Hello,

We supply museum shops and a large mail-order chain with gifts for adult collectors. For next season they want a wind-up tin robot that walks across a table and throws sparks in its chest. It will be sold as a collector's piece, not for children.

The chain expects 50,000 a year and reopens the price with us every spring. We need to buy at 9 euros each, tooling included over three years, and we'd like room to give a little back later.

It ships standing in our display box, wound down and with its arms lowered. The box is 110 mm wide, 90 mm deep and 200 mm high inside, and the key must not stick out of it. On the shelf the robot should be at least 160 mm tall. Please keep it under 220 g, because postage steps up with the outer carton.

On one full winding it should walk at least half a metre on a smooth, level table and keep going for at least 12 seconds. It should walk roughly straight, not in a circle. Customers wind it with finger and thumb while holding it in the other hand.

The sparks should be seen from the front in a dim room, all the way through the walk. They should last for 200 windings without the owner refilling anything. Whatever they strike in front must not catch fire.

The arms should turn by hand and stay where they are put. It will live in dry rooms.

How you make it, and where, is up to you.

Regards,
Purchasing

## Design

**What half a metre and 12 seconds ask for**

I plan on four turns of the key and a five-to-one step up to the cranks, so one winding gives 20 crank turns. A rolling disc of 23 mm would cover 20 × 72.26 = 1,445 mm. Half a metre therefore still leaves room for the discs to slip by 65 %, which a waddling toy needs.

Four turns in 12 s cap the key at 20 rpm on average. Something must hold the clockwork back, because the spring is strongest at the start.

I allow 12 N mm at the crank for the peak of a step. The worst load on the gears is a blocked toy with a full spring.

**Discs that roll, feet that rock**

Plain wheels with fixed feet would be cheaper, but that isn't walking. Here two discs carry the body, and a pin on each, 7 mm off centre, carries a foot. The pins stand half a turn apart.

The pin crosses the foot 14 mm from the toe and 43.6 mm from the heel, so a free foot would hang heel down. A 1.6 mm rod through the motor runs in a slot in each foot's inner wall and sets its tilt. Pin and rod come between 20.3 and 34.3 mm apart. The rod then moves from 17.7 to 32.8 mm along the slot, whose end centres are at 17.4 and 33.4. At the bottom of its stroke each toe dips about 0.4 mm below the discs and tips the body.

**Where the clockwork sits**

A motor in the chest would be close to the sparks but 70 mm above the crank axle. One five-to-one mesh over that distance needs a wheel 117 mm across, wider than the box. I put the key arbor 32 mm up instead. Its 75-tooth wheel drives the 15-tooth crank pinion directly, at 22.5 mm centres, and the weight stays low. Only the lightly loaded spark train climbs into the chest.

The frame is two steel plates of 0.46 mm, 20 mm apart, on four riveted posts. All shafts run in pierced, oiled holes. The plates narrow to a mast just below the torso. The motor is 22.9 mm wide over its pivots and passes a 24 × 34 mm hatch in the torso.

**The spring and what it must carry**

The spring is hardened strip, 10 × 0.3 mm and 1.9 m long. At 1,350 MPa it gives 1350 × 10 × 0.3² / 6 = 202 N mm and loses 15.4 with each turn. Over four turns that is about 171 N mm × 25 rad = 4.3 J.

With a tenth lost in each mesh, the walk's peak takes 12 × 5 / 0.9 = 67 N mm at the arbor. The flint takes 71. Together they need 138. After four turns the spring still gives 202.5 − 4 × 15.43 = 140.8, only 3 more than these estimated loads. The ratchet can let the key fall back by a sixth of a turn, which costs up to 2.6 of these 3, so it isn't shown that the spring carries both that far. Beyond that, the toy relies on the step's peak being short, and I don't count on it.

A strip of 1.3 m would save 14 g, but it loses 23 with each turn and would carry both for only 2.8 turns. At 14 s for four turns that is 9.8 s, short of the 12. The longer strip pulls harder toward the end, so its four turns pass in about 13 s.

At full wind the fingers press with 202 / 16 = 12.6 N on the key's lobes. The key's 2.6 mm square sees 202 / (0.208 × 2.6³) = 55 MPa. A blocked toy loads the main wheel's teeth with 202 / 18.75 = 10.8 N.

The strip weighs 45 g. Its middle lies 4.6 mm left of the toy's middle, a moment of about 210 g mm. The key and its shaft pull about 135 g mm the other way, which helps the toy to walk straight. The 75 g mm left over move the toy's 208 g by less than 0.4 mm. With the discs 17 mm either side of the middle, the left one carries about 51 % of the weight.

**Getting sparks to the window**

The spark shaft turns 88 times for each turn of the key, through 75:12 and two stages of 45:12. One stage fewer would save a shaft, but the grit's rim would run at 0.27 m/s instead of 1.0 m/s in a 13 s run. The governor's shoes would also have a fourteenth of their force.

The grit is a 4 mm ring of stock sanding sleeve on an aluminium core. A lighter flint is pressed on it with 0.2 N: 0.5 × 0.2 × 5.9 = 0.59 N mm, times 88 and the mesh losses, makes the 71 above. The flint touches behind the wheel's top. Sparks leave forward and 30 degrees upward and reach the chest 99 mm up, inside a window that spans 81 to 106 mm. The pane is flame-retardant polycarbonate film.

An escapement would hold the speed, but it would stop the grit at every tick. I use two rubber shoes in a 24 mm drum instead. They should begin to rub at about 1,200 rpm, which is an estimate to be tested.

When 3 mm of flint are gone, a finger of its lever lands on the drum and keeps the steel off the grit.

**Skin, weight and price**

The body is 0.25 mm tinplate. Head and torso have about 22,000 mm² of it, or 43 g. Sheet of 0.5 mm would add as much again and break the 220 g limit.

At 50,000 a year and this price, dies pay for every sheet piece, and folded tabs replace screws. The rear shell's flared lip leads the front shell in, and a step behind it stops it. The seam tabs stay straight until the shells are closed, then fold from outside. The toy is held by its hips for winding, so webs behind the side seams reach to within 0.2 mm of the motor plates and take the grip.

Under lacquer alone, the tinplate's cut edges can cut an adult's fingers too. The skirt of the hips, where the hand holds, is therefore folded inward in a 1.5 mm hem. The side laps, the key's notch, the rear shell's lip and the soles' rims have no room for one. They and all other edges within reach are brushed round before lacquering. Both cost extra work in the press shop, and the brushed edges are still thin, so they must be tried by hand on the first lacquered bodies.

Shafts and pins are cold-headed. An arbor turned from 6 mm bar would lose about 60 % of its steel as chips. One 12-tooth brass pinion serves in three places and one 45-tooth wheel in two. Bought parts are the flint, sanding sleeve, washers, rivets and the spring's hook pin.

Each arm is one drawn shell on a steel plate. A square rod carries both, and wave washers give the friction. There are no cables.

**Building it and opening it again**

The motor is built on its left plate, and the right plate is riveted on last. Base plate, discs, guide rod, feet and key follow. The clockwork is then wound and tested in the open. The finished body is lowered over it, and four tabs fold under the base plate. These can be opened and closed about once more, so this is a repair for a workshop, not for the owner.

**Check against the brief**

- Box: met. The robot is 178 mm high, 95.7 mm wide from key to crank pin, and about 75 mm deep with arms down.
- At least 160 mm tall: met, 178 mm.
- Under 220 g: expected, to be weighed. The pieces add up to about 208 g. That leaves 12 g for lacquer and for sheet on the thick side.
- Half a metre and 12 s: to be tested. The spring gives 141 N mm after four turns, and walk and flint need 138. That is hardly any margin, so both loads must be measured before release, and the flint pressed more lightly or the strip made stronger if they are too high. I expect about 0.6 m and 13 s from those turns, with the discs slipping by over half.
- Walking straight: to be tested.
- Winding by finger and thumb: not shown yet. The 12.6 N at each lobe and the ratchet's drag must be tried by hand; if that is too stiff, the key needs a wider span.
- Sparks throughout the walk: to be tested, above all in the last turn.
- 200 windings on one flint: to be tested, with any run beyond four turns included. The flint is crimped in for the toy's life and can't be changed.
- Window not catching fire: flame-retardant film chosen, to be tested.
- Arms staying put: to be tested.
- Dry rooms: met. Even bare steel loses at most 1.3 µm a year there (ISO 9223, C1).
- 9 euros, and room to give some back: not costed. Dies, tabs, headed pins and shared gears serve it, but pieces, labour and tooling have to be added up before release.

There are two more weak spots, and both stay open. There is no stop lever, so a wound toy must be held by its feet or left to run down. Held by its hips, it also runs whenever the fingers let go of the key. The motor needs a stop, or the buyer must agree to do without, which I have yet to ask. Bearing play leaves the worst gear mesh a contact ratio of about 1.3, an estimate that must still be worked out with the tolerances of the bearing holes.

design.py (build123d, millimetres) builds the pieces and their assembly, and ends with product, the parts list, where each made piece names the folder of its shop programs. Its other words: bodies: what moves as one, the first standing still; joins: how the copies of a body hold; joints: a tree, each at 0 in the pose drawn; stops: copies that meet at the end of a range; loops: pins that close a linkage; couples: gears, screws, belts and cables; rolls: how it runs on the floor; springs: their two ends; order: each copy with the way it comes from, and how far; show: about six seconds of the product at work; along: threaded on before the wire is fixed; bends: pressed aside as the other moves; in_place: wound, tied or threaded where it sits; yearly: how many are made in a year; spec: the ratings, loads, sizes and flows of such a product. Part 1 of 2:

FILE: design.py
"""Wind-up tinplate walking robot with sparks in its chest."""

from functools import cache
from math import acos, asin, atan, atan2, copysign, cos, degrees, hypot, pi, radians, sin, sqrt, tan

from build123d import *


TIN = 0.25
TIN_BEND = 0.2
LAP = 0.3  # a front half lies this far inside its rear half
TAB_W, TAB_PLAY = 3, 0.4
SLOT_L, SLOT_W = TAB_W + TAB_PLAY, 0.6
SLIP = 0.05  # play of a piece that is slipped on and doesn't turn
LEAD_IN = 0.3

# Head and torso, drawn as one in a front and a rear shell
TORSO_W, TORSO_D = 62.6, 42.6
WAIST_Z, NECK_Z = 60.8, 133.8
SHOULDER_R, WAIST_R = 11, 6
CHEST_ROUND = 10  # depth over which the walls turn into the chest
CHEST_SIDE, CHEST_TOP, CHEST_BOTTOM = 12, 11, 5  # and how far they draw in
HEAD_W, HEAD_D, CROWN_Z = 41.4, 34.4, 177.4
CROWN_R, TEMPLE_R, NECK_R = 40, 9, 1.2
FACE_ROUND, FACE_SIDE, FACE_TOP = 11, 6, 9  # as for the chest
FRONT_RIM, REAR_RIM = 0.3, -1
# The rear shell's wall steps out to a flared lip. The lip leads the front shell in, and the step stops it
REAR_INSET, FLARE = LAP + TIN + SLIP, 0.3
STEP_Y, STEP_L = FRONT_RIM - SLIP, 1.7
BELT_Z, BELT_H, BELT_PROUD, BELT_RAMP, BELT_ROOT = 88.6, 9.4, 0.5, 1.2, -0.1
BELT_STEPS = [(-BELT_H / 2, BELT_ROOT), (BELT_RAMP - BELT_H / 2, BELT_PROUD), (BELT_H / 2 - BELT_RAMP, BELT_PROUD), (BELT_H / 2, BELT_ROOT)]
BELT_GAP, BELT_END_SLOPE = 32, 27.5  # the belt runs out either side of the window
WINDOW, WINDOW_Z, WINDOW_R = 24.8, 93.6, 1
LUG_W, LUG_IN, LUG_FOLD = 4, 0.4, 2.4
PANE, PANE_T, PANE_HOLE = 36, 0.3, 1.2
HEAD_TAB_Z = (143.5, 162.5)
SEAM_TAB_Y, SEAM_FOLD = FRONT_RIM + TIN, 1.6
TUCK_Z, TUCK_Y, TUCK_L, TUCK_ANGLE = (76, 104), 3.5, 1.6, 120  # the torso's tabs, behind the arms
TUCK_EDGE, TUCK_OPENING = TUCK_Y - TIN - SLIP, 2.4  # each one's opening in the front shell is longer than the tab
HATCH_W, HATCH_D = 24, 34  # the motor's way into the torso

# Headband and ears
BAND_W, BAND_END_Z = 4, 141
EAR_Z = sum(HEAD_TAB_Z) / 2
EAR_D, EAR_H, EAR_EDGE = 12.5, 2.9, 0.9
EAR_DOME_R, EAR_DOME_H, EAR_PIP_R, EAR_PIP_H = 12, 3.8, 3, 4.1
PAD_D, PAD_NOTCH, EAR_TAB_W, EAR_FOLD = 13, 1, 2, 2
EAR_TAB_Y = EAR_D / 2 - TIN / 2 - SLIP
BAND_X = HEAD_W / 2 + FLARE  # inner face, on the lip; the ears' tabs lie behind it

# Arms: each row is a section's front and back (y, z from the shoulder), its depth and its edge radius
SHOULDER_Z = 120.5
ARM_PLATE_T, ARM_GAP = 0.38, 1.1
ROD_X = TORSO_W / 2 + ARM_GAP  # the rod's shoulders
ARM_X = ROD_X + ARM_PLATE_T
ARM_W, ARM_D, ARM_R = 22, 8.2, 4.8
SHOULDER_CAP, HAND_CAP = (8, 1.5), (-6, 4.5)  # a rounded end's length, and half its blunt tip
SHOULDER = ((-ARM_W / 2, 0), (ARM_W / 2, 0), ARM_D, ARM_R)
BICEP = ((-ARM_W / 2, -17.5), (ARM_W / 2, -17.5), ARM_D, ARM_R)
ELBOW_TOP = ((-9.5, -27), (11.5, -22), 7.7, 5)
ELBOW_END = ((-10, -28.5), (8.5, -40.5), 7.9, 5.5)
CUFF = ((-14, -33), (-0.5, -46), 7.6, 5.5)
FOREARM = ((-19.2, -36.7), (-6.4, -49.4), 7.9, 6)
WRIST = ((-23.5, -41.5), (-13, -51.5), 6.8, 5.5)
KNUCKLES = ((-31, -45), (-16, -58.5), 7.6, 6)
ARM_ROWS = [
    [BICEP, ((-10.5, -23), (11.3, -20), 8.1, 4.9), ELBOW_TOP],
    [ELBOW_TOP, ((-9.9, -27.8), (15, -32.5), 9, 5.5), ELBOW_END],
    [ELBOW_END, ((-12.3, -30.3), (4.7, -44.2), 8.4, 6), CUFF],
    [CUFF, FOREARM, WRIST],
    [WRIST, ((-27.5, -42.6), (-13.8, -55.3), 7.4, 6), KNUCKLES],
]
ARM_TAB_Z, ARM_FOLD = -3, 2.2
# Each tab's place on the rim, and the way that it folds
ARM_TABS = [((-ARM_W / 2, ARM_TAB_Z), 0), ((ARM_W / 2, ARM_TAB_Z), 180), (FOREARM[0], -48), (FOREARM[1], 114)]
ARM_PLATE_END, ARM_PLATE_HOLE, ARM_PLATE_HOLES = 3, 14, [(0, -17), (1, -33.5)]
ROD_D, ROD_HOLE, ROD_HEAD_D, ROD_HEAD_H = 2, 2.2, 3.6, 0.8
SQUARE, SQUARE_CORNER = 2.6, 0.4  # of the key's shaft and the shoulder rod
WAVE_D, WAVE_T = 5, 0.5  # DIN 137 M2; the rod's head is spun down until it is nearly flat, and so it is drawn

# Leg column and base plate
HIP_W, HIP_D, HIP_R, LEG_W = 44.6, 39.6, 7, 26.6
HIP_SEAM, HIP_LAP = 3, 5
CLINCH_Y, CLINCH_Z, CLINCH_FOLD = 5, 33.2, 2.2  # a tab, folded up through a notch in the skirt's edge, closes each side seam
WEB_Z, WEB_GAP = (36, 50), 0.2  # behind each side seam a web reaches in to the motor plate and takes the hand's grip
KEY_RELIEF = 2.8  # radius of the skirt's notch over the key's shaft
HEM = 1.5  # height of the hem inside the skirt's edge
SKIRT_FRONT_Z, SKIRT_REAR_Z = 37.4, 30
HIP_LIP, HIP_LIP_W = 2.4, 18
HIP_TAB_X, HIP_FOLD = 12.5, 2.5
HIP_WALL_Y = TIN / 2 - HIP_D / 2
LEG_TAB_X, LEG_FOLD = 8, 2.5
BASE_W, BASE_Z, BASE_T, BASE_LIP, BASE_BEND = 28.4, 5.9, 0.38, 2.6, 0.3
BASE_TOP = BASE_Z + BASE_T
BASE_D = HIP_D + 2 * (BASE_BEND + BASE_T)

# Gear train, module 0.5; pinions are shifted out and wheels in
MODULE, PRESSURE_ANGLE, SHIFT, BACKLASH = 0.5, 20, 0.4, 0.05
MAIN_TEETH, CRANK_TEETH, WHEEL_TEETH, PINION_TEETH = 75, 15, 45, 12
MAIN_T, MAIN_HOLE_D, MAIN_HOLE_R, WHEEL_T = 0.76, 5, 13.5, 0.61
WHEEL_HOLES, WHEEL_HOLE_D, WHEEL_HOLE_R = 4, 5, 6.3
PINION_L, SPIGOT_D, SPIGOT_L = 3.6, 3.4, 1.8
SHAFT_D, SHAFT_BODY_D, SHAFT_LEAD_D, PIVOT_D, PIVOT_L = 2, 2.6, 1.9, 1.4, 1.6
KNURL_LEAD = 0.6  # length of the cone that leads on to a knurl
GRIP = 0.08  # interference of a knurl in its hole
PLAY = 0.15  # of a rod or post in a pierced hole
BEARING_PLAY = 0.07  # of the bearings that set the gears' centres
END_FLOAT = 0.15  # at each plate
SPARK_LEAN = 15  # of the spark wheel toward the window


def along(start, distance, angle):
    """The point at a distance and an angle from another."""
    return start[0] + distance * cos(radians(angle)), start[1] + distance * sin(radians(angle))


# Axes, as (y, z)
DISC_D = 23
ARBOR = (0, 32)
CRANK_CENTRES = MODULE * (MAIN_TEETH + CRANK_TEETH) / 2
TRAIN_CENTRES = MODULE * (WHEEL_TEETH + PINION_TEETH) / 2
CRANK_BEARING = 180 + degrees(asin((ARBOR[1] - DISC_D / 2) / CRANK_CENTRES))
AXLE = along(ARBOR, CRANK_CENTRES, CRANK_BEARING)
SECOND = along(ARBOR, MODULE * (MAIN_TEETH + PINION_TEETH) / 2, 90)
THIRD = along(SECOND, TRAIN_CENTRES, 90)
SPARK = along(THIRD, TRAIN_CENTRES, 90 + SPARK_LEAN)
GUIDE = (16.8, 19.5)

# Motor frame
PLATE_X, PLATE_T = 10, 0.46
PLATE_D, PLATE_STEP_Z, PLATE_R = 38.8, 50.5, 3
PLATE_MAST = [(6, 56), (6, 75), (16.5, 83), (16.5, 90), (4.4, 97), (-8, 88), (-8, 74), (-6, 70), (-6, 56)]
PLATE_TAB_Y, PLATE_FOLD, PLATE_BEND = 15, 2.8, 0.3
OIL_L, OIL_W, OIL_Z = 24, 10, 43  # window through which the spring and the teeth are oiled
GUARD_Y, GUARD_W, GUARD_L, GUARD_RELIEF = 17.5, 6, 8.5, 1
POST_D, POST_END_D, POST_HOLE, POST_HEAD_D, POST_HEAD_H = 3, 2, 2.1, 3, 0.5
LOW_POST = (9, 11)
ANCHOR = (15.5, 47)  # the post that the mainspring hooks on
INSIDE = PLATE_X - END_FLOAT

# Mainspring, arbor and ratchet. The spring lies left of the middle, against the pull of the key
SPRING_W, SPRING_T, SPRING_X = 10, 0.3, 4.6
SPRING_TAIL, SPRING_HOOK, SPRING_EYE = 50, 230, 1.6
MODULUS, SPRING_STRESS = 206000, 1350  # MPa; the stress is the same in every coil when the spring is wound solid
SPRING_HALVES, SPRING_PITCH = 60, 0.45
JOURNAL_D, JOURNAL_X, DRUM_D, DRUM_X = 3.4, -11.5, 6, -0.9
RATCHET_SQUARE, MAIN_X, MAIN_SEAT_D, ARBOR_D, ARBOR_END = 4.4, -1.5, 4.3, 3, 11.6
HOOK_D, HOOK_L, HOOK_EDGE, HOOK_BEARING = 1.5, 6, 0.1, 210
SLEEVE_D, SLEEVE_BORE, SLEEVE_GRIP, WHEEL_FLOAT = 5.5, 3.5, 4, 0.1
SLEEVE_EDGE = 0.15  # the bore's chamfer leaves a land for the arbor's shoulder; the lead-in is the cone on the arbor
RATCHET_D, RATCHET_T, RATCHET_BEND = 29, 0.25, 1.5
TONGUE_R, TONGUE_W, TONGUE_L, TONGUE_SLIT, TONGUE_RISE, TONGUE_ROOT = 8, 2.6, 7.5, 0.8, 6, 0.8
TONGUE_FREE = 1  # degrees of preload against the far edge of its window
CLICKS, CLICK_W, CLICK_L = 6, 3.4, 4.2
SLEEVE_X = MAIN_X - MAIN_T - WHEEL_FLOAT
SEAT_X = -0.3  # the shoulders that the main wheel's two pinions stop on
STAGE, SPARK_BACK = 2.2, 1.3  # from one pinion's spigot to the next
SECOND_X = SEAT_X - PINION_L
THIRD_X = SECOND_X - STAGE
SPARK_X = THIRD_X + SPARK_BACK

# Key
KEY_X, KEY_T, KEY_SPAN, KEY_SWEEP, KEY_NOTCH, KEY_LOBE_R = -40, 0.76, 24.6, 9, 11.5, 4.3
KEY_BRIDGE, KEY_SLIT, KEY_SLIT_L, KEY_BEND = (3.6, 8.5), 0.8, 8.4, 1.6
KEY_ANGLE = -8
ARBOR_ANGLE = KEY_ANGLE + 45  # the wings lie across the square's corners

# Spark unit
GRIT_BORE, GRIT_T, GRIT_W = 10, 0.9, 4  # sanding sleeve ISO 2421, which is sized by its bore
GRIT_D = GRIT_BORE + 2 * GRIT_T
CORE_FLANGE_D, CORE_FLANGE_L = 11, 0.8
GRIT_X = SPARK_X + SPIGOT_L
CORE_X = GRIT_X + GRIT_W + CORE_FLANGE_L
FLINT_D, FLINT_L, FLINT_EDGE, FLINT_BEARING = 2.4, 5, 0.1, 60  # lighter flint 2.4 x 5
LEVER_T, LEVER_L, LEVER_DROP, LEVER_W, LEVER_EAR_R, LEVER_BEND, COLLAR_H = 0.46, 12, 3, 5.6, 2.8, 0.4, 0.6
STOP_X, STOP_Y, STOP_W, STOP_L, STOP_RISE = 6.5, 3.5, 3, 6, 35  # the lever's finger lands on the governor's drum once 3 mm of flint are gone
COIL_WIRE, COIL_R, COIL_PITCH, COIL_TURNS, COIL_LEG, COIL_FREE = 0.4, 2, 0.55, 8.5, 7, -80
COIL_HOOK, COIL_BEND, COIL_EYE = 2, 0.8, 1.6
CATCH_Y, CATCH_Z, CATCH_W, CATCH_L = 5.3, COIL_R + COIL_WIRE / 2, 3, 7.5  # the left plate's lug for the flint spring, from the lever's post
LEVER_X = PLATE_X - 2 * END_FLOAT
FLINT_X = GRIT_X + GRIT_W / 2
FLINT_TIP = along(SPARK, GRIT_D / 2, FLINT_BEARING)
LEVER_ANGLE = FLINT_BEARING - 90
LEVER = along(along(FLINT_TIP, FLINT_L + LEVER_DROP, FLINT_BEARING), LEVER_L, LEVER_ANGLE)
POSTS = [LOW_POST, (-ANCHOR[0], ANCHOR[1]), ANCHOR, LEVER]
# The left plate's lugs: the point that each one faces, its bearing and distance from there, its width and its length
PLATE_LUGS = [
    *[(ARBOR, bearing, GUARD_Y, GUARD_W, GUARD_L) for bearing in (0, 180, 270)],
    (along(ARBOR, GUARD_Y + PLATE_T, 90), 270, 0, GUARD_W, GUARD_L),  # the mainspring's upper lug is cut from the oil window
    (along(LEVER, -CATCH_Y, LEVER_ANGLE), FLINT_BEARING, CATCH_Z, CATCH_W, CATCH_L),
]

# Governor on the spark shaft
BRAKE_BORE, BRAKE_H, BRAKE_T, BRAKE_R, BRAKE_HOLE = 24, 7.5, 0.3, 1, 3.2
RIVET_D, RIVET_HOLE, RIVET_R, RIVET_HEAD_D, RIVET_HEAD_H = 1.6, 1.7, 4.5, 2.8, 0.96
GOVERNOR_W, GOVERNOR_BORE, GOVERNOR_HUB_D, GOVERNOR_HUB_L = 5.8, 2.3, 6, 0.7
RIVETS = [along(SPARK, RIVET_R, angle) for angle in (90, 270)]
SPOKE_W, BOW_R, BOW_T, BOW_ANGLE, SHOE_ANGLE, SHOE_GAP = 2, 4.5, 1.8, 45, 110, 0.5

# Cranks
AXLE_D, AXLE_BODY_D, HUB_BORE = 2.5, 3.6, 2
CRANK_PINION_L, CRANK_PINION_BORE, CRANK_BOSS_D = 4.5, 3, 4.5
DISC_X, DISC_T = 16.6, 0.91
HUB_D, HUB_L, HUB_FLATS, HUB_HEAD_D, HUB_HEAD_H = 5.6, 2, 4, 5.4, 0.4
THROW, CRANK_ANGLE = 7, 42
PIN_D, PIN_HOLE, PIN_END = 2.5, 2.7, 42.4
PIN_TAIL_D, PIN_TAIL_HOLE, PIN_HEAD_D, PIN_HEAD_H = 2, 2.1, 3.2, 0.6
PIN_COLLAR_D, PIN_COLLAR_L, PINCH_W, PINCH_L = 4.2, 1.5, 3.5, 1.6
WASHER_D, WASHER_T = 6, 0.5  # ISO 7089 M2.5
GUIDE_D, GUIDE_L = 1.6, 76

# Feet, measured from the crank pin
FOOT_X, FOOT_W, TOE, HEEL, FOOT_TOP = 29.4, 18.6, -14, 43.6, 12
TOE_R, HEEL_R = 3.5, 2.5
SOLE_Z, SOLE_RIM, SOLE_NOTCH_Y = -2.3, 2.4, (0, TOE + HEEL)
SOLE_TOP = SOLE_Z + TIN
SOLE_EDGE = TIN + TIN_BEND  # by which the sole stands out round the cover
FOOT_TAB_Y, FOOT_FOLD = (TOE + 7, HEEL - 7), 2.6
TRACK_Z, TRACK_FROM, TRACK_TO = 9.8, 17.4, 33.4  # the guide rod's slot

TURNS = range(0, 91, 15)  # sections of a drawn edge
BOTTOM = (Align.CENTER, Align.CENTER, Align.MIN)


def strip(plane, path, t, radius):
    """Section of a bent strip about its middle line; radius is the inside radius, or one for each corner."""
    radii = radius if isinstance(radius, list) else [radius] * (len(path) - 2)
    with BuildSketch(plane) as section:
        with BuildLine():
            FilletPolyline(path, radius=[r + t / 2 for r in radii])
        trace(line_width=t)
    return section.sketch


def strip_length(path, t, radius):
    """Length of the middle line of a strip, with its bends taken as square."""
    return sum(hypot(b[0] - a[0], b[1] - a[1]) for a, b in zip(path, path[1:])) - (len(path) - 2) * (2 - pi / 2) * (radius + t / 2)


def tab(plane, path, width, closed, t=TIN, radius=TIN / 2):
    """A tab, folded along its path once closed, and straight until then."""
    with BuildPart() as lug:
        if closed:
            extrude(strip(plane, path, t, radius), amount=width / 2, both=True)
        else:
            heading = degrees(atan2(path[1][1] - path[0][1], path[1][0] - path[0][0]))
            with BuildSketch(plane):
                with Locations(Location(path[0], heading)):
                    Rectangle(strip_length(path, t, radius), t, align=(Align.MIN, Align.CENTER))
            extrude(amount=width / 2, both=True)
    return lug.part


def profile(*steps, lead=0):
    """Half section of a stepped pin from (diameter, from, to), with a cone across each gap and a lead-in chamfer at both ends."""
    (r0, z0), *middle, (r1, z1) = [(d / 2, z) for d, *ends in steps for z in ends]
    first, last = ([(r0 - lead, z0), (r0, z0 + lead)], [(r1, z1 - lead), (r1 - lead, z1)]) if lead else ([(r0, z0)], [(r1, z1)])
    return [(0, z0), *first, *middle, *last, (0, z1)]


def spindle(half_section):
    with BuildPart() as pin:
        with BuildSketch(Plane.XZ):
            Polygon(*half_section, align=None)
        revolve(axis=Axis.Z)
    return pin.part


def square_off(size, start, end):
    """What is taken off a round pin to leave a square."""
    with BuildPart() as waste:
        with BuildSketch(Plane.XY.offset(start)):
            Circle(size)
            RectangleRounded(size, size, SQUARE_CORNER, mode=Mode.SUBTRACT)
        extrude(amount=end - start)
    return waste.part


def front_plane(y):
    """Sketch plane in x and z at a depth y, facing forward."""
    return Plane.XZ.offset(-y)


def side_plane(x):
    """Sketch plane in y and z at x."""
    return Plane.YZ.offset(x)


def head_outline(inset, y, bottom, wall=0, turn=0):
    """Straight cheeks, round temples and an arched crown, where the walls have turned by an angle toward the face."""
    drawn_in = 1 - cos(radians(turn))
    side, top = (inset + wall + (size - wall) * drawn_in for size in (FACE_SIDE, FACE_TOP))
    with BuildSketch(front_plane(y - (FACE_ROUND - wall) * sin(radians(turn)))) as outline:
        with Locations((0, CROWN_Z - top - CROWN_R + side)):
            Circle(CROWN_R - side)
        with Locations((0, bottom)):
            Rectangle(HEAD_W - 2 * side, CROWN_Z, align=(Align.CENTER, Align.MIN), mode=Mode.INTERSECT)
        fillet(outline.vertices().group_by(Axis.Y)[-1], TEMPLE_R - side)
    return outline.sketch


def torso_outline(inset, wall, turn):
    """Section of the torso where its walls have turned by an angle toward the chest."""
    drawn_in = 1 - cos(radians(turn))
    side, top, bottom = (inset + wall + (size - wall) * drawn_in for size in (CHEST_SIDE, CHEST_TOP, CHEST_BOTTOM))
    with BuildSketch(front_plane(CHEST_ROUND - TORSO_D / 2 - (CHEST_ROUND - wall) * sin(radians(turn)))) as outline:
        with Locations((0, WAIST_Z + bottom)):
            Rectangle(TORSO_W - 2 * side, NECK_Z - WAIST_Z - top - bottom, align=(Align.CENTER, Align.MIN))
        for end, radius in ((-1, SHOULDER_R), (0, WAIST_R)):
            fillet(outline.vertices().group_by(Axis.Y)[end], (radius - inset - wall) * (1 - drawn_in) + 2 * drawn_in)
    return outline.sketch


def belt_outline(z, inset, wall, proud, rim):
    """Plan of the belt at a height, standing proud of the torso."""
    with BuildSketch(Plane.XY.offset(z)) as outline:
        half, corner_y = TORSO_W / 2 - inset - CHEST_SIDE, CHEST_ROUND - TORSO_D / 2
        side, depth = CHEST_SIDE - wall + proud, CHEST_ROUND - wall + proud
        with Locations((-half, corner_y), (half, corner_y)):
            Ellipse(side, depth)
        with Locations((0, corner_y)):
            Rectangle(2 * half, 2 * depth)
            Rectangle(2 * (half + side), rim - corner_y, align=(Align.CENTER, Align.MIN))
    return outline.sketch


@cache
def shell_form(inset, wall, rim, window):
    """Half of head and torso as a solid, facing forward; with a wall, the room inside it."""
    with BuildPart() as head:
        cheek_y, root_z = FACE_ROUND - HEAD_D / 2, NECK_Z - CHEST_TOP
        loft([head_outline(inset, cheek_y, root_z, wall, turn) for turn in TURNS])
        extrude(head_outline(inset, cheek_y, root_z, wall), amount=cheek_y - rim)
    with BuildPart() as belt:
        loft([belt_outline(BELT_Z + z, inset, wall, proud, rim) for z, proud in BELT_STEPS], ruled=True)
        if window:
            with BuildSketch(Plane.XY.offset(BELT_Z)):
                with Locations((0, wall - TORSO_D / 2 - 2 * BELT_PROUD)):
                    Trapezoid(BELT_GAP, 3 * BELT_PROUD, BELT_END_SLOPE, align=(Align.CENTER, Align.MIN))
            extrude(amount=BELT_H, both=True, mode=Mode.SUBTRACT)
    with BuildPart() as form:
        loft([torso_outline(inset, wall, turn) for turn in TURNS])
        extrude(torso_outline(inset, wall, 0), amount=CHEST_ROUND - TORSO_D / 2 - rim)
        add(head.part)
        fillet(form.edges(Select.NEW), NECK_R + inset + wall)
        add(belt.part)
    return form.part


@cache
def rear_form(wall, end):
    """The rear shell as a solid with its step and lip, running on straight to an end; with a wall, the room inside it."""
    mitre = wall * tan(atan(REAR_INSET / STEP_L) / 2)
    rows = [(REAR_INSET, mitre - STEP_Y - STEP_L), (0, mitre - STEP_Y), (-FLARE, -REAR_RIM), (-FLARE, end)]
    sections = [section(shell_form(inset, wall, end + 1, False), front_plane(y), mode=Mode.PRIVATE) for inset, y in rows]
    with BuildPart() as form:
        add(shell_form(REAR_INSET, wall, end + 1, False))
        split(bisect_by=front_plane(rows[0][1]))
        loft(sections, ruled=True)
    return form.part


def hatch_outline():
    """The motor's hatch; two hooked slots lead from it to the column's tabs"""
    with BuildSketch() as hatch:
        Rectangle(HATCH_W, HATCH_D)
        for side in (-1, 1):
            with Locations((side * HIP_TAB_X, HIP_WALL_Y)):
                Rectangle(SLOT_L, SLOT_W)
            with Locations((side * (HIP_TAB_X - SLOT_L / 2 - SLOT_W / 2), HIP_WALL_Y - SLOT_W / 2)):
                Rectangle(SLOT_W, HIP_R, align=(Align.CENTER, Align.MIN))
    return hatch.sketch


def rod_notch():
    """A square seat for the shoulder rod, open toward the rim, which keeps it from turning"""
    size = SQUARE + 2 * SLIP
    with BuildSketch() as notch:
        with Locations((size / 2, SHOULDER_Z)):
            RectangleRounded(2 * size, size, SQUARE_CORNER)
    return notch.sketch


def shell(form, room, rim):
    """The drawn half, trimmed at its rim, open below for the motor and notched for the shoulder rod."""
    with BuildPart() as half:
        add(form)
        add(room, mode=Mode.SUBTRACT)
        split(bisect_by=front_plane(rim))
        with BuildSketch(Plane.XY.offset(WAIST_Z - 1)):
            add(hatch_outline())
        extrude(amount=CHEST_BOTTOM + 1, mode=Mode.SUBTRACT)
        with BuildSketch(side_plane(0)):
            add(rod_notch())
        extrude(amount=TORSO_W, both=True, mode=Mode.SUBTRACT)
    return half.part


LUG_PATH = [(WINDOW / 2, 0), (WINDOW / 2 - LUG_IN, 0), (WINDOW / 2 - LUG_IN, TIN + PANE_T), (WINDOW / 2 - LUG_IN + LUG_FOLD, TIN + PANE_T)]
SEAM_SLOTS = [(-FRONT_RIM - STEP_L / 2, z) for z in HEAD_TAB_Z]
TUCK_OPENINGS = [(-TUCK_EDGE - TUCK_OPENING / 2, z) for z in TUCK_Z]


def seam_tab_path(side):
    """A tab of the head's front passes straight through the rear shell's step, and is folded forward over lip and headband from outside."""
    root, fold = side * (HEAD_W / 2 - LAP - TIN / 2), side * (BAND_X + 1.5 * TIN)
    return [(root, 0), (root, SEAM_TAB_Y), (fold, SEAM_TAB_Y), (fold, SEAM_TAB_Y - SEAM_FOLD)]


def tuck_path(side):
    """A tab of the torso's rear passes straight outside the front shell. From outside it is pushed through its opening and hooked round the edge."""
    root, hook = side * (TORSO_W / 2 + FLARE - TIN / 2), (side * (TORSO_W / 2 - LAP - TIN / 2), TUCK_Y)
    return [(root, -REAR_RIM), (root, TUCK_Y - FLARE), hook, along(hook, TUCK_L, 90 + side * TUCK_ANGLE)]


def make_front_shell(closed=True):
    with BuildPart() as front:
        add(shell(shell_form(LAP, 0, FRONT_RIM + 1, True), shell_form(LAP, TIN, FRONT_RIM + 2, True), FRONT_RIM))
        with BuildSketch(front_plane(-TORSO_D / 2)):
            with Locations((0, WINDOW_Z)):
                RectangleRounded(WINDOW, WINDOW, WINDOW_R)
        extrude(amount=1, both=True, mode=Mode.SUBTRACT)
        with BuildSketch(side_plane(0)):
            with Locations(*TUCK_OPENINGS):
                RectangleRounded(TUCK_OPENING, SLOT_L, TIN_BEND)
        extrude(amount=TORSO_W, both=True, mode=Mode.SUBTRACT)
        # Four lugs fold back through the pane
        for turn in range(0, 360, 90):
            plane = Plane(Location((0, TIN / 2 - TORSO_D / 2, WINDOW_Z), (0, turn, 0)))
            add(tab(plane, LUG_PATH, LUG_W, closed, radius=TIN / 3))
        for z in HEAD_TAB_Z:
            for side in (-1, 1):
                add(tab(Plane.XY.offset(z), seam_tab_path(side), TAB_W, closed))
    return front.part


def make_rear_shell(closed=True):
    """Built facing forward like the front shell, and turned round on the toy."""
    with BuildPart() as rear:
        add(shell(rear_form(0, 1 - REAR_RIM), rear_form(TIN, 2 - REAR_RIM), -REAR_RIM))
        with BuildSketch(side_plane(0)):
            with Locations(*SEAM_SLOTS):
                RectangleRounded(STEP_L, SLOT_L, TIN_BEND)
        extrude(amount=TORSO_W, both=True, mode=Mode.SUBTRACT)
        for z in TUCK_Z:
            for side in (-1, 1):
                add(tab(Plane.XY.offset(z), tuck_path(side), TAB_W, closed))
    return rear.part


def make_pane():
    with BuildPart() as pane:
        with BuildSketch():
            RectangleRounded(PANE, PANE, 2)
            with PolarLocations(WINDOW / 2 - LUG_IN - TIN + PANE_HOLE / 2, 4):
                Rectangle(PANE_HOLE, LUG_W + TAB_PLAY, mode=Mode.SUBTRACT)
        extrude(amount=PANE_T)
    return pane.part


def make_headband():
    with BuildPart() as band:
        with BuildSketch(front_plane(0)):
            add(front_plane(0).to_local_coords(head_outline(-FLARE - TIN, 0, BAND_END_Z)))
            add(front_plane(0).to_local_coords(head_outline(-FLARE, 0, BAND_END_Z - 1)), mode=Mode.SUBTRACT)
        extrude(amount=BAND_W / 2, both=True)
        # Pads for the ear caps, notched for their tabs
        with BuildSketch(side_plane(BAND_X), side_plane(-BAND_X - TIN)):
            with Locations((0, EAR_Z)):
                Circle(PAD_D / 2)
                with PolarLocations(EAR_TAB_Y - TIN, 2):
                    Rectangle(PAD_NOTCH, EAR_TAB_W + TAB_PLAY, align=(Align.MIN, Align.CENTER), mode=Mode.SUBTRACT)
        extrude(amount=TIN)
        with BuildSketch(side_plane(0)):
            with Locations(*[(SEAM_TAB_Y, z) for z in HEAD_TAB_Z]):
                Rectangle(SLOT_W, SLOT_L)
        extrude(amount=HEAD_W, both=True, mode=Mode.SUBTRACT)
    return band.part


def ear_form(wall, rim):
    """The ear cap as a solid: a drum with a low dome and a pip."""
    with BuildPart() as form:
        with BuildSketch(Plane.XZ) as half:
            with Locations((0, EAR_DOME_H - EAR_DOME_R)):
                Circle(EAR_DOME_R - wall)
            with Locations((0, EAR_PIP_H - EAR_PIP_R)):
                Circle(EAR_PIP_R - wall)
            with Locations((0, EAR_H - wall)):
                Rectangle(EAR_D / 2, EAR_H, align=(Align.MIN, Align.MIN), mode=Mode.INTERSECT)
            with Locations((0, rim)):
                Rectangle(EAR_D / 2 - wall, EAR_H - wall - rim, align=(Align.MIN, Align.MIN))
            fillet(half.vertices().group_by(Axis.X)[-1].sort_by(Axis.Y)[-1], EAR_EDGE - wall)
        revolve(axis=Axis.Z)
    return form.part


def make_ear_cap(closed=True):
    with BuildPart() as cap:
        add(ear_form(0, 0))
        add(ear_form(TIN, -1), mode=Mode.SUBTRACT)
        for side in (-1, 1):
            path = [(side * EAR_TAB_Y, 0), (side * EAR_TAB_Y, -1.5 * TIN), (side * (EAR_TAB_Y - EAR_FOLD), -1.5 * TIN)]
            add(tab(Plane.XZ, path, EAR_TAB_W, closed))
    return cap.part


def arm_section(row, wall, cap=(0, 0), turn=0):
    """A section across the arm and its mirror image; on a rounded end, where this has turned by an angle."""
    front, back, depth, radius = row
    across = Vector(0, back[0] - front[0], back[1] - front[1])
    plane = Plane((0, (front[0] + back[0]) / 2, (front[1] + back[1]) / 2), (1, 0, 0), Vector(1, 0, 0).cross(across))
    left = cos(radians(turn))
    width, depth = (tip + (size - wall - tip) * left for size, tip in ((across.length / 2, cap[1]), (depth, 2)))
    rise = (cap[0] - copysign(wall, cap[0])) * sin(radians(turn))
    with BuildSketch(plane.offset(rise)) as section:
        RectangleRounded(2 * depth, 2 * width, 1 + (radius - wall - 1) * left)
    return section.sketch


@cache
def arm_form(wall):
    """Both arms rim to rim, as one solid; with a wall, the room inside."""
    with BuildPart() as form:
        loft([arm_section(SHOULDER, wall, SHOULDER_CAP, turn) for turn in TURNS])
        loft([arm_section(row, wall) for row in (SHOULDER, BICEP)])
        for rows in ARM_ROWS:
            loft([arm_section(row, wall) for row in rows])
        loft([arm_section(KNUCKLES, wall, HAND_CAP, turn) for turn in TURNS])
    return form.part


def make_left_arm(closed=True):
    with BuildPart() as arm:
        add(arm_form(0))
        add(arm_form(TIN), mode=Mode.SUBTRACT)
        split(bisect_by=Plane.YZ)
        x = -ARM_PLATE_T - TIN / 2
        for place, angle in ARM_TABS:
            plane = Plane(Location((0, *place), (angle, 0, 0)))
            add(tab(plane, [(0, TIN / 2), (x, TIN / 2), (x, TIN / 2 + ARM_FOLD)], TAB_W, closed))
    return arm.part


def make_right_arm(closed=True):
    with BuildPart() as arm:
        add(mirror(make_left_arm(closed), Plane.YZ, mode=Mode.PRIVATE))
    return arm.part


def make_shoulder_plate():
    """Closes the arm toward the body as far as the forearm, and carries it on the rod"""
    front, back = FOREARM[:2]
    rim = Plane.YZ.to_local_coords(section(arm_form(0), Plane.YZ))
    with BuildPart() as plate:
        with BuildSketch():
            add(rim)
            with Locations(Location(front, degrees(atan2(back[1] - front[1], back[0] - front[0])))):
                with Locations((0, -ARM_PLATE_END)):
                    Rectangle(3 * ARM_W, 2 * ARM_W, align=(Align.CENTER, Align.MAX), mode=Mode.SUBTRACT)
            with Locations(*[Location(place, angle) for place, angle in ARM_TABS]):
                Rectangle(3 * TIN, SLOT_L, mode=Mode.SUBTRACT)
            with Locations(*ARM_PLATE_HOLES):
                Circle(ARM_PLATE_HOLE / 2, mode=Mode.SUBTRACT)
            Circle(ROD_HOLE / 2, mode=Mode.SUBTRACT)
        extrude(amount=ARM_PLATE_T)
    return plate.part


def upset(d, head_d, head_h):
    """Length of wire that makes a rivet's head."""
    return head_h * (head_d / d) ** 2


def riveted_profile(d, length, end_d, grip, head_d, head_h, closed):
    """A pin with a spigot at each end: under a head once closed, and chamfered until then."""
    shoulder, neck = length / 2, length / 2 + grip
    end = neck + (head_h if closed else upset(end_d, head_d, head_h) + LEAD_IN / 3)
    if closed:
        return profile((head_d, -end, -neck), (end_d, -neck, -shoulder), (d, -shoulder, shoulder), (end_d, shoulder, neck), (head_d, neck, end))
    return profile((end_d, -end, -shoulder), (d, -shoulder, shoulder), (end_d, shoulder, end), lead=LEAD_IN)


def rod_profile(closed):
    return riveted_profile(SQUARE * sqrt(2), 2 * ROD_X, ROD_D, ARM_PLATE_T + WAVE_T, ROD_HEAD_D, ROD_HEAD_H, closed)


def make_shoulder_rod(closed=True):
    """At each end a wave washer presses the arm's plate on the square's shoulder, whatever the body's width"""
    with BuildPart() as rod:
        add(spindle(rod_profile(closed)))
        add(square_off(SQUARE, -ROD_X, ROD_X), mode=Mode.SUBTRACT)
    return rod.part


def washer(bore, outside, thickness):
    with BuildPart() as ring:
        with BuildSketch():
            Circle(outside / 2)
            Circle(bore / 2, mode=Mode.SUBTRACT)
        extrude(amount=thickness)
    return ring.part


def make_wave_washer():
    return washer(ROD_HOLE, WAVE_D, WAVE_T)


def make_foot_washer():
    return washer(PIN_HOLE, WASHER_D, WASHER_T)


def hip_tab_path(floor):
    """A column's top tab rises through the torso's lower round and folds over the slot's edge."""
    turn = asin((-HIP_WALL_Y - SLOT_W / 2 - TORSO_D / 2 + CHEST_ROUND) / (CHEST_ROUND - TIN))
    z = floor + 1.5 * TIN + (CHEST_BOTTOM - TIN) * (1 - cos(turn))
    return [(HIP_WALL_Y, floor), (HIP_WALL_Y, z), (HIP_WALL_Y + HIP_FOLD, z)]


LEG_TAB_PATH = [(HIP_WALL_Y, BASE_TOP), (HIP_WALL_Y, BASE_Z - TIN / 2), (HIP_WALL_Y + LEG_FOLD, BASE_Z - TIN / 2)]
HIP_CORNER_Y = HIP_R - HIP_D / 2
SKIRT_SLOPE = (SKIRT_FRONT_Z - SKIRT_REAR_Z) / (HIP_D - 2 * HIP_R)
WEB_Y = HIP_SEAM + HIP_LAP - TIN - TIN_BEND  # where the front half turns in
WEB_ROOT, WEB_TIP = HIP_W / 2 - LAP - TIN - TIN_BEND, PLATE_X + PLATE_T + WEB_GAP
SEAM_RELIEF = (REAR_RIM - 2 * FLARE, WAIST_Z - 2 * FLARE)  # the front half's top edge drops here, under the rear shell's lip
CLINCH_PATH = [(0, TIN), (0, -TIN / 2), (-LAP - TIN, -TIN / 2), (-LAP - TIN, CLINCH_FOLD)]
# Each half: how far it lies inside the hips' width, how far its sides reach, its skirt, and the floor of its shell
COLUMN_FRONT = (LAP, WEB_Y, SKIRT_FRONT_Z, -SKIRT_SLOPE, WAIST_Z + LAP)
COLUMN_REAR = (0, -HIP_SEAM, SKIRT_REAR_Z, SKIRT_SLOPE, WAIST_Z + REAR_INSET)


def skirt_height(y):
    return SKIRT_FRONT_Z - SKIRT_SLOPE * (y - HIP_CORNER_Y)


def column_half(inset, reach, skirt_z, slope, floor, closed):
    """A T of tinplate, facing forward, whose arms wrap round the hips as far as reach."""
    x, y = HIP_W / 2 - inset - TIN / 2, HIP_WALL_Y
    edge_z = skirt_z + slope * (reach - HIP_CORNER_Y)
    lip_z = floor - TIN - TIN_BEND
    # The skirt's hem lies inside the wall and stops short of the side seam's lap. It is drawn from the wall's middle inward
    hem_x, hem_y, hem_end = x - 0.75 * TIN, y + 0.75 * TIN, reach - HIP_LAP - TIN_BEND
    with BuildPart() as hem:
        hem_path = [(LEG_W / 2 + SLOT_W, hem_y), (hem_x, hem_y), (hem_x, hem_end)]
        extrude(strip(Plane.XY.offset(BASE_TOP), hem_path, 1.5 * TIN, HIP_R - 2 * TIN), amount=floor - BASE_TOP, dir=(0, 0, 1))
        with BuildSketch(side_plane(0)):
            Polygon((-HIP_D, skirt_z + HEM), (HIP_CORNER_Y, skirt_z + HEM), (reach, edge_z + HEM), (reach, 2 * HIP_D), (-HIP_D, 2 * HIP_D), align=None)
        extrude(amount=HIP_W, mode=Mode.SUBTRACT)
    with BuildPart() as half:
        extrude(strip(Plane.XY.offset(BASE_TOP), [(-x, reach), (-x, y), (x, y), (x, reach)], TIN, HIP_R - TIN), amount=floor - BASE_TOP, dir=(0, 0, 1))
        add([hem.part, mirror(hem.part, Plane.YZ, mode=Mode.PRIVATE)])
        with BuildSketch(side_plane(LEG_W / 2), side_plane(-LEG_W / 2 - HIP_W)):
            Polygon((-HIP_D, 0), (reach, 0), (reach, edge_z), (HIP_CORNER_Y, skirt_z), (-HIP_D, skirt_z), align=None)
        extrude(amount=HIP_W, mode=Mode.SUBTRACT)
        # The top edge turns in between the tabs
        with Locations((0, y, lip_z - TIN)):
            Box(HIP_LIP_W + 2 * SLOT_W, 1, 1, align=BOTTOM, mode=Mode.SUBTRACT)
        lip = [(y, lip_z - TIN), (y, floor - TIN / 2), (HIP_LIP - HIP_D / 2, floor - TIN / 2)]
        add(tab(Plane.YZ, lip, HIP_LIP_W, True, radius=TIN_BEND))
        for side in (-1, 1):
            add(tab(side_plane(side * HIP_TAB_X), hip_tab_path(floor), TAB_W, closed))
            add(tab(side_plane(side * LEG_TAB_X), LEG_TAB_PATH, TAB_W, closed))
    return half.part


def make_column_front(closed=True):
    x, y, low, high = WEB_ROOT + TIN_BEND + TIN / 2, WEB_Y + TIN_BEND + TIN / 2, skirt_height(WEB_Y), SEAM_RELIEF[1]
    with BuildPart() as web:
        extrude(strip(Plane.XY.offset(low), [(x, WEB_Y - TIN), (x, y), (WEB_ROOT - TIN, y)], TIN, TIN_BEND), amount=high - low, dir=(0, 0, 1))
        with BuildSketch(front_plane(y)):
            Polygon((WEB_ROOT - TIN, low), (WEB_ROOT - TIN, high), (WEB_TIP, WEB_Z[1]), (WEB_TIP, WEB_Z[0]), align=None)
        extrude(amount=TIN / 2, both=True)
        split(bisect_by=front_plane(WEB_Y), keep=Keep.BOTTOM)
    with BuildPart() as front:
        add(column_half(*COLUMN_FRONT, closed))
        add([web.part, mirror(web.part, Plane.YZ, mode=Mode.PRIVATE)])
        with BuildSketch(side_plane(-HIP_W)):
            with Locations(SEAM_RELIEF):
                Rectangle(HIP_R + HIP_LAP, 2, align=(Align.MIN, Align.MIN))
            with Locations((CLINCH_Y, CLINCH_Z)):
                Rectangle(SLOT_L, 2, align=(Align.CENTER, Align.MAX))
        extrude(amount=2 * HIP_W, mode=Mode.SUBTRACT)
        with BuildSketch(side_plane(0)):
            with Locations(ARBOR):
                Circle(KEY_RELIEF)
        extrude(amount=-HIP_W, mode=Mode.SUBTRACT)
    return front.part


def make_column_rear(closed=True):
    """Built facing forward, and turned round on the toy."""
    with BuildPart() as rear:
        add(column_half(*COLUMN_REAR, closed))
        with BuildSketch(side_plane(0)):
            with Locations((-CLINCH_Y, CLINCH_Z + TIN)):
                Rectangle(TAB_W + 2 * SLOT_W, 2, align=(Align.CENTER, Align.MAX))
        extrude(amount=HIP_W, both=True, mode=Mode.SUBTRACT)
        for side in (-1, 1):
            path = [(side * ((HIP_W - TIN) / 2 + x), CLINCH_Z + z) for x, z in CLINCH_PATH]
            add(tab(front_plane(-CLINCH_Y), path, TAB_W, closed))
    return rear.part


def make_base_plate():
    y, z = (BASE_D - BASE_T) / 2, BASE_T / 2
    with BuildPart() as base:
        extrude(strip(Plane.YZ, [(-y, BASE_LIP), (-y, z), (y, z), (y, BASE_LIP)], BASE_T, BASE_BEND), amount=BASE_W / 2, both=True)
        with BuildSketch():
            with GridLocations(2 * PLATE_X + PLATE_T, 2 * PLATE_TAB_Y, 2, 2):
                Rectangle(PLATE_T + 2 * PLATE_BEND, SLOT_L)
            # The column's slots run right through the lips' bends
            with GridLocations(2 * LEG_TAB_X, BASE_D, 2, 2):
                Rectangle(SLOT_L, BASE_D - HIP_D + TIN + SLOT_W)
        extrude(amount=BASE_T + BASE_BEND, mode=Mode.SUBTRACT)
    return base.part


def plate_tab_path(side):
    x, z = side * (PLATE_X + PLATE_T / 2), BASE_Z - PLATE_T / 2
    return [(x, BASE_TOP), (x, z), (x - side * PLATE_FOLD, z)]


def plate_outline(arbor_d):
    """A motor plate in y and z, with all its bearings."""
    with BuildSketch() as outline:
        y = PLATE_D / 2
        Polygon((-y, PLATE_STEP_Z), (-y, BASE_TOP), (y, BASE_TOP), (y, PLATE_STEP_Z), *PLATE_MAST, align=None)
        fillet([corner for corner in outline.vertices() if corner.Y >= PLATE_STEP_Z], PLATE_R)
        for places, d in (([ARBOR], arbor_d), ([AXLE], AXLE_D), ([SECOND, THIRD, SPARK], PIVOT_D)):
            with Locations(*places):
                Circle((d + BEARING_PLAY) / 2, mode=Mode.SUBTRACT)
        with Locations(GUIDE):
            Circle((GUIDE_D + PLAY) / 2, mode=Mode.SUBTRACT)
        with Locations(*POSTS):
            Circle(POST_HOLE / 2, mode=Mode.SUBTRACT)
        with Locations((0, OIL_Z)):
            SlotOverall(OIL_L, OIL_W, mode=Mode.SUBTRACT)
    return outline.sketch


def motor_plate(side, arbor_d, closed):
    with BuildPart() as plate:
        with BuildSketch(side_plane(side * PLATE_X)):
            add(plate_outline(arbor_d))
        extrude(amount=side * PLATE_T)
        for y in (-PLATE_TAB_Y, PLATE_TAB_Y):
            add(tab(front_plane(y), plate_tab_path(side), TAB_W, closed, PLATE_T, PLATE_BEND))
    return plate.part


def make_right_plate(closed=True):
    return motor_plate(-1, JOURNAL_D, closed)


def make_left_plate(closed=True):
    """Four lugs keep the unwinding mainspring off the pinions, and one catches the flint spring; it carries the governor's drum"""
    x = PLATE_X + PLATE_T / 2
    with BuildPart() as plate:
        add(motor_plate(1, ARBOR_D, closed))
        with BuildSketch(side_plane(x)):
            with Locations(*RIVETS):
                Circle(RIVET_HOLE / 2)
        extrude(amount=PLATE_T, both=True, mode=Mode.SUBTRACT)
        for place, bearing, distance, width, length in PLATE_LUGS:
            plane, root, y = Plane(Location((0, *place), (bearing, 0, 0))), distance - PLATE_BEND - PLATE_T, distance + PLATE_T / 2
            with BuildSketch(plane):
                with Locations((x, root)):
                    Rectangle(2 * PLATE_T, length + GUARD_RELIEF, align=(Align.CENTER, Align.MIN))
            extrude(amount=width / 2 + GUARD_RELIEF, both=True, mode=Mode.SUBTRACT)
            add(tab(plane, [(x, root), (x, y), (PLATE_X - length, y)], width, True, PLATE_T, PLATE_BEND))
    return plate.part


def post_profile(closed):
    return riveted_profile(POST_D, 2 * PLATE_X, POST_END_D, PLATE_T, POST_HEAD_D, POST_HEAD_H, closed)


def make_post(closed=True):
    return spindle(post_profile(closed))

@cache
def gear_outline(teeth, shift):
    """Involute teeth, the first on +x."""
    pressure, pitch = radians(PRESSURE_ANGLE), MODULE * teeth / 2
    base, tip, root = pitch * cos(pressure), pitch + MODULE * (1 + shift), pitch - MODULE * (1.25 - shift)
    half = (MODULE * (pi / 2 + 2 * shift * tan(pressure)) - BACKLASH) / (2 * pitch) + tan(pressure) - pressure
    start = max(base, root)
    radii = [start + (tip - start) * (k / 4) ** 1.5 for k in range(5)]
    flank = [(r, degrees(half - tan(acos(base / r)) + acos(base / r))) for r in radii]
    with BuildSketch() as outline:
        with BuildLine():
            for k in range(teeth):
                middle = k * 360 / teeth
                for side in (-1, 1):
                    points = [along((0, 0), r, middle + side * angle) for r, angle in flank]
                    Spline(points)
                    if root < base:
                        Line(along((0, 0), root, middle + side * flank[0][1]), points[0])
                CenterArc((0, 0), tip, middle - flank[-1][1], 2 * flank[-1][1])
                CenterArc((0, 0), root, middle + flank[0][1], 360 / teeth - 2 * flank[0][1])
        make_face()
    return outline.sketch


def make_main_wheel():
    """Runs free on the arbor; the ratchet's tongues drop into its windows"""
    with BuildPart() as wheel:
        with BuildSketch():
            add(gear_outline(MAIN_TEETH, -SHIFT))
            Circle((MAIN_SEAT_D + BEARING_PLAY) / 2, mode=Mode.SUBTRACT)
            with PolarLocations(TONGUE_R, CLICKS):
                Rectangle(CLICK_W, CLICK_L, align=(Align.CENTER, Align.MIN), mode=Mode.SUBTRACT)
            with PolarLocations(MAIN_HOLE_R, CLICKS, -90 / CLICKS):
                Circle(MAIN_HOLE_D / 2, mode=Mode.SUBTRACT)
        extrude(amount=MAIN_T)
    return wheel.part


def make_train_wheel():
    """A drawn collar seats it on the pinion's spigot"""
    with BuildPart() as wheel:
        with BuildSketch():
            add(gear_outline(WHEEL_TEETH, -SHIFT))
            with PolarLocations(WHEEL_HOLE_R, WHEEL_HOLES):
                Circle(WHEEL_HOLE_D / 2, mode=Mode.SUBTRACT)
        extrude(amount=WHEEL_T)
        Cylinder((SPIGOT_D + WHEEL_T) / 2, SPIGOT_L, align=BOTTOM)
        Hole(SPIGOT_D / 2)
    return wheel.part


def pinion(teeth, length, boss_d, boss_l, bore):
    with BuildPart() as body:
        extrude(gear_outline(teeth, SHIFT), amount=-length, dir=(0, 0, 1))
        Cylinder(boss_d / 2, boss_l, align=BOTTOM)
        Hole(bore / 2)
    return body.part


def make_pinion():
    """Its knurled spigot carries a wheel, or keeps the spark wheel on its shoulder"""
    return pinion(PINION_TEETH, PINION_L, SPIGOT_D + GRIP, SPIGOT_L, SHAFT_D)


CRANK_PINION_X = SEAT_X - CRANK_PINION_L
CRANK_BOSS_L = INSIDE + CRANK_PINION_X


def make_crank_pinion():
    """Its boss reaches the right plate and takes the axle's end thrust"""
    return pinion(CRANK_TEETH, CRANK_PINION_L, CRANK_BOSS_D, CRANK_BOSS_L, CRANK_PINION_BORE)


# The knurl of each shaft of the train, from its lead-in to its shoulder
SECOND_SEAT, THIRD_SEAT = ((x - SPIGOT_L, x + PINION_L) for x in (SECOND_X, THIRD_X))
SPARK_SEAT = (SPARK_X - PINION_L, CORE_X)


def shaft_profile(start, shoulder):
    """Between two pointed pivots: a plain end that the pinion slips over, its knurl, and the body that it stops on"""
    end = INSIDE + PIVOT_L
    steps = (SHAFT_LEAD_D, -INSIDE, start - KNURL_LEAD), (SHAFT_D + GRIP, start, shoulder), (SHAFT_BODY_D, shoulder, INSIDE)
    return profile((PIVOT_D, -end, -INSIDE), *steps, (PIVOT_D, INSIDE, end), lead=1.5 * LEAD_IN)


def make_train_shaft():
    return spindle(shaft_profile(*SECOND_SEAT))


def make_third_shaft():
    return spindle(shaft_profile(*THIRD_SEAT))


def make_spark_shaft():
    return spindle(shaft_profile(*SPARK_SEAT))


KEY_TIP = KEY_X - KEY_NOTCH
SLEEVE_SEAT = (SLEEVE_X - SLEEVE_GRIP, SLEEVE_X)


def arbor_profile(tip):
    steps = (SLEEVE_BORE + GRIP, *SLEEVE_SEAT), (MAIN_SEAT_D, SLEEVE_X, MAIN_X), (DRUM_D, MAIN_X, INSIDE), (ARBOR_D, INSIDE, ARBOR_END)
    return profile((JOURNAL_D, tip, SLEEVE_SEAT[0] - KNURL_LEAD), *steps, lead=2 * LEAD_IN)


def make_arbor():
    """Square for the key; in the frame it steps up to the sleeve's knurl, the wheel's seat, the ratchet's square and the spring's drum"""
    with BuildPart() as arbor:
        add(spindle(arbor_profile(KEY_TIP)))
        add([square_off(SQUARE, KEY_TIP, JOURNAL_X), square_off(RATCHET_SQUARE, MAIN_X, DRUM_X)], mode=Mode.SUBTRACT)
        # Cross hole for the spring's hook
        with Locations(Location((0, 0, SPRING_X), (0, 0, HOOK_BEARING))):
            Cylinder(HOOK_D / 2, 2 * DRUM_D, rotation=(0, 90, 0), mode=Mode.SUBTRACT)
    return arbor.part


def make_spring_hook():
    """Grooved pin ISO 8740, flush with the first coil."""
    with BuildPart() as pin:
        Cylinder(HOOK_D / 2, HOOK_L, align=BOTTOM)
        chamfer(pin.edges().filter_by(GeomType.CIRCLE), HOOK_EDGE)
    return pin.part


SLEEVE_L = INSIDE + SLEEVE_X


def make_arbor_sleeve():
    """Pressed up to the shoulder of the main wheel's seat, it keeps the wheel at the ratchet and takes the arbor's end thrust"""
    with BuildPart() as sleeve:
        add(washer(SLEEVE_BORE, SLEEVE_D, SLEEVE_L))
        chamfer(sleeve.edges().group_by(Axis.Z)[0].sort_by(SortBy.RADIUS)[0], SLEEVE_EDGE)
    return sleeve.part


def make_ratchet():
    """A spring disc on the arbor's square. Its two tongues push the main wheel, and slip while the key is wound"""
    root = TONGUE_L + TONGUE_ROOT
    tongue = [(-root, RATCHET_T / 2), (-TONGUE_L, RATCHET_T / 2), (-SLIP / 2, RATCHET_T / 2 + TONGUE_L * tan(radians(TONGUE_RISE)))]
    with BuildPart() as disc:
        with BuildSketch():
            Circle(RATCHET_D / 2)
            RectangleRounded(RATCHET_SQUARE + SLIP, RATCHET_SQUARE + SLIP, SQUARE_CORNER, mode=Mode.SUBTRACT)
            with PolarLocations(TONGUE_R, 2):
                with Locations((0, TONGUE_SLIT)):
                    Rectangle(TONGUE_W + 2 * TONGUE_SLIT, root + TONGUE_SLIT, align=(Align.CENTER, Align.MAX), mode=Mode.SUBTRACT)
        extrude(amount=RATCHET_T)
        with PolarLocations(0, 2):
            add(tab(side_plane(TONGUE_R), tongue, TONGUE_W, True, RATCHET_T, RATCHET_BEND))
    return disc.part


SPRING_CURL = 2 * SPRING_STRESS / (MODULUS * SPRING_T)  # curvature that a full winding adds to the free strip
SPRING_TORQUE = SPRING_STRESS * SPRING_W * SPRING_T**2 / 6  # N mm, fully wound


def spring_opening(half):
    """Degrees by which a half turn opens when it is free."""
    solid = sqrt(SPRING_RADII[0] ** 2 + SPRING_T * (sum(SPRING_RADII[:half]) + SPRING_RADII[half] / 2))
    return 180 * (1 - SPRING_RADII[half] * (1 / solid - SPRING_CURL))


# The mainspring's middle line runs clockwise from the arbor's drum out to the anchor post
SPRING_RADII = [(DRUM_D + SPRING_T + k * SPRING_PITCH) / 2 for k in range(SPRING_HALVES + 1)]
SPRING_HOOK_R = (POST_D + SPRING_T) / 2 + PLAY  # the loop drops over the post, and is then pulled up to it
ANCHOR_REACH = hypot(ANCHOR[0] - ARBOR[0], ANCHOR[1] - ARBOR[1])
SPRING_LEAVES = degrees(atan2(ANCHOR[1] - ARBOR[1], ANCHOR[0] - ARBOR[0]) + acos((SPRING_RADII[-1] - SPRING_HOOK_R) / ANCHOR_REACH))
SPRING_RUN = sqrt(ANCHOR_REACH**2 - (SPRING_RADII[-1] - SPRING_HOOK_R) ** 2) - PLAY
SPRING_STARTS = ARBOR_ANGLE + HOOK_BEARING + SPRING_TAIL


def make_mainspring():
    """Strip 10 x 0.3 x 1920, with an eye for the arbor's hook and a loop round the anchor post in its annealed ends"""
    with BuildPart() as spring:
        with BuildSketch():
            with BuildLine():
                turn = CenterArc((0, 0), SPRING_RADII[0], SPRING_STARTS, SPRING_LEAVES - SPRING_STARTS)
                for radius in SPRING_RADII[1:]:
                    turn = JernArc(turn @ 1, turn % 1, radius, -180)
                run = PolarLine(turn @ 1, SPRING_RUN, SPRING_LEAVES - 90)
                JernArc(run @ 1, run % 1, SPRING_HOOK_R, -SPRING_HOOK)
            trace(line_width=SPRING_T)
        extrude(amount=SPRING_W / 2, both=True)
        with BuildSketch(Plane((0, 0, 0), z_dir=(*along((0, 0), 1, ARBOR_ANGLE + HOOK_BEARING), 0))):
            Circle(SPRING_EYE / 2)
        extrude(amount=DRUM_D / 2 + SPRING_T + SLIP, mode=Mode.SUBTRACT)
    return spring.part


def key_outline():
    with BuildSketch() as outline:
        with Locations((KEY_SWEEP, 0)):
            Ellipse(KEY_SWEEP, KEY_SPAN / 2)
            Rectangle(KEY_SWEEP, KEY_SPAN, align=(Align.MIN, Align.CENTER), mode=Mode.SUBTRACT)
            Rectangle(KEY_NOTCH - KEY_SWEEP, KEY_SPAN - 2 * KEY_LOBE_R, align=(Align.MIN, Align.CENTER))
            with GridLocations(0, KEY_SPAN - 2 * KEY_LOBE_R, 1, 2):
                Circle(KEY_LOBE_R)
    return outline.sketch


def key_bridge(x, side):
    """Section of a bridge that passes over or under the arbor's square."""
    peak = (SQUARE + KEY_T) / sqrt(2)
    return strip(side_plane(x), [(-KEY_SPAN, 0), (-peak, 0), (0, side * peak), (peak, 0), (KEY_SPAN, 0)], KEY_T, [KEY_BEND, SQUARE_CORNER, KEY_BEND])


def make_key_head():
    ends = (0, *KEY_BRIDGE, 2 * KEY_SWEEP)
    with BuildPart() as head:
        for start, end, side in zip(ends, ends[1:], (1, -1, 1)):
            extrude(key_bridge(start, side), amount=end - start, dir=(1, 0, 0))
        extrude(key_outline(), amount=KEY_SPAN, both=True, mode=Mode.INTERSECT)
        with BuildSketch():
            with Locations(*[(x, 0) for x in KEY_BRIDGE]):
                SlotOverall(KEY_SLIT_L, KEY_SLIT, rotation=90)
        extrude(amount=KEY_SPAN, both=True, mode=Mode.SUBTRACT)
    return head.part


def make_spark_wheel():
    """A light core, bored through for the shaft's knurl; the grit band is glued on up to its flange"""
    with BuildPart() as core:
        Cylinder((GRIT_BORE - SLIP) / 2, GRIT_W, align=BOTTOM)
        chamfer(core.edges().group_by(Axis.Z)[0], LEAD_IN)
        with Locations((0, 0, GRIT_W)):
            Cylinder(CORE_FLANGE_D / 2, CORE_FLANGE_L, align=BOTTOM)
        Hole(SHAFT_D / 2)
    return core.part


def drum_form(wall, height):
    with BuildPart() as form:
        with Locations((0, 0, wall)):
            Cylinder(BRAKE_BORE / 2 + BRAKE_T - wall, height - wall, align=BOTTOM)
        fillet(form.edges().group_by(Axis.Z)[0], BRAKE_R + BRAKE_T - wall)
    return form.part


def make_governor_drum():
    """Riveted to the left plate round the spark shaft"""
    with BuildPart() as drum:
        add(drum_form(0, BRAKE_H))
        add(drum_form(BRAKE_T, BRAKE_H + 1), mode=Mode.SUBTRACT)
        Hole(BRAKE_HOLE / 2)
        with PolarLocations(RIVET_R, 2, 90):
            Hole(RIVET_HOLE / 2)
    return drum.part


def make_rivet():
    """Solid rivet, as set."""
    grip = PLATE_T + BRAKE_T
    with BuildPart() as rivet:
        with BuildSketch(Plane.XZ):
            with BuildLine():
                Polyline((RIVET_HEAD_D / 2, 0), (RIVET_D / 2, 0), (RIVET_D / 2, -grip), (RIVET_HEAD_D / 2, -grip))
                TangentArc((0, RIVET_HEAD_H), (RIVET_HEAD_D / 2, 0), tangent=(1, 0))
                TangentArc((0, -grip - RIVET_HEAD_H), (RIVET_HEAD_D / 2, -grip), tangent=(1, 0))
                Line((0, RIVET_HEAD_H), (0, -grip - RIVET_HEAD_H))
            make_face()
        revolve(axis=Axis.Z)
    return rivet.part


def sector(inner, outer, start, size):
    """Part of a ring."""
    with BuildSketch() as ring:
        with BuildLine():
            CenterArc((0, 0), (inner + outer) / 2, start, size)
        trace(line_width=outer - inner)
    return ring.sketch


def make_governor():
    """Two shoes trail on thin bows. With speed they fly out and rub in the drum. The hub stops on the spark wheel"""
    with BuildPart() as governor:
        with BuildSketch():
            Circle(BOW_R + BOW_T)
            Rectangle(BRAKE_BORE, SPOKE_W, mode=Mode.INTERSECT)
            Circle(GOVERNOR_HUB_D / 2)
            for start in (0, 180):
                add(sector(BOW_R, BOW_R + BOW_T, start, -BOW_ANGLE))
                add(sector(BOW_R, BRAKE_BORE / 2 - SHOE_GAP, start - BOW_ANGLE, -SHOE_ANGLE))
        extrude(amount=GOVERNOR_W)
        with Locations((0, 0, -GOVERNOR_HUB_L)):
            Cylinder(GOVERNOR_HUB_D / 2, GOVERNOR_HUB_L, align=BOTTOM)
        Hole(GOVERNOR_BORE / 2)
    return governor.part


def make_grit_band():
    return washer(GRIT_BORE, GRIT_D, GRIT_W)


def make_flint():
    with BuildPart() as flint:
        Cylinder(FLINT_D / 2, FLINT_L, align=BOTTOM)
        chamfer(flint.edges().filter_by(GeomType.CIRCLE), FLINT_EDGE)
    return flint.part


# The flint spring's lower leg droops until it bears on the edge of its eye in the lever
COIL_BEARS = COIL_LEG - COIL_EYE / 2
COIL_DROOP = degrees(asin((LEVER_DROP - COIL_WIRE / 2) / hypot(COIL_BEARS, COIL_R)) - atan2(COIL_R, COIL_BEARS))
COIL_SWEEP = 360 * COIL_TURNS - COIL_DROOP
COIL_EYE_Y = COIL_R * sin(radians(COIL_DROOP)) - COIL_LEG * cos(radians(COIL_DROOP))
COIL_TIPS = [(COIL_R + COIL_HOOK, -COIL_LEG, 0), (*along(along((0, 0), COIL_R, COIL_SWEEP), COIL_LEG, COIL_SWEEP + 90), COIL_PITCH * COIL_SWEEP / 360)]
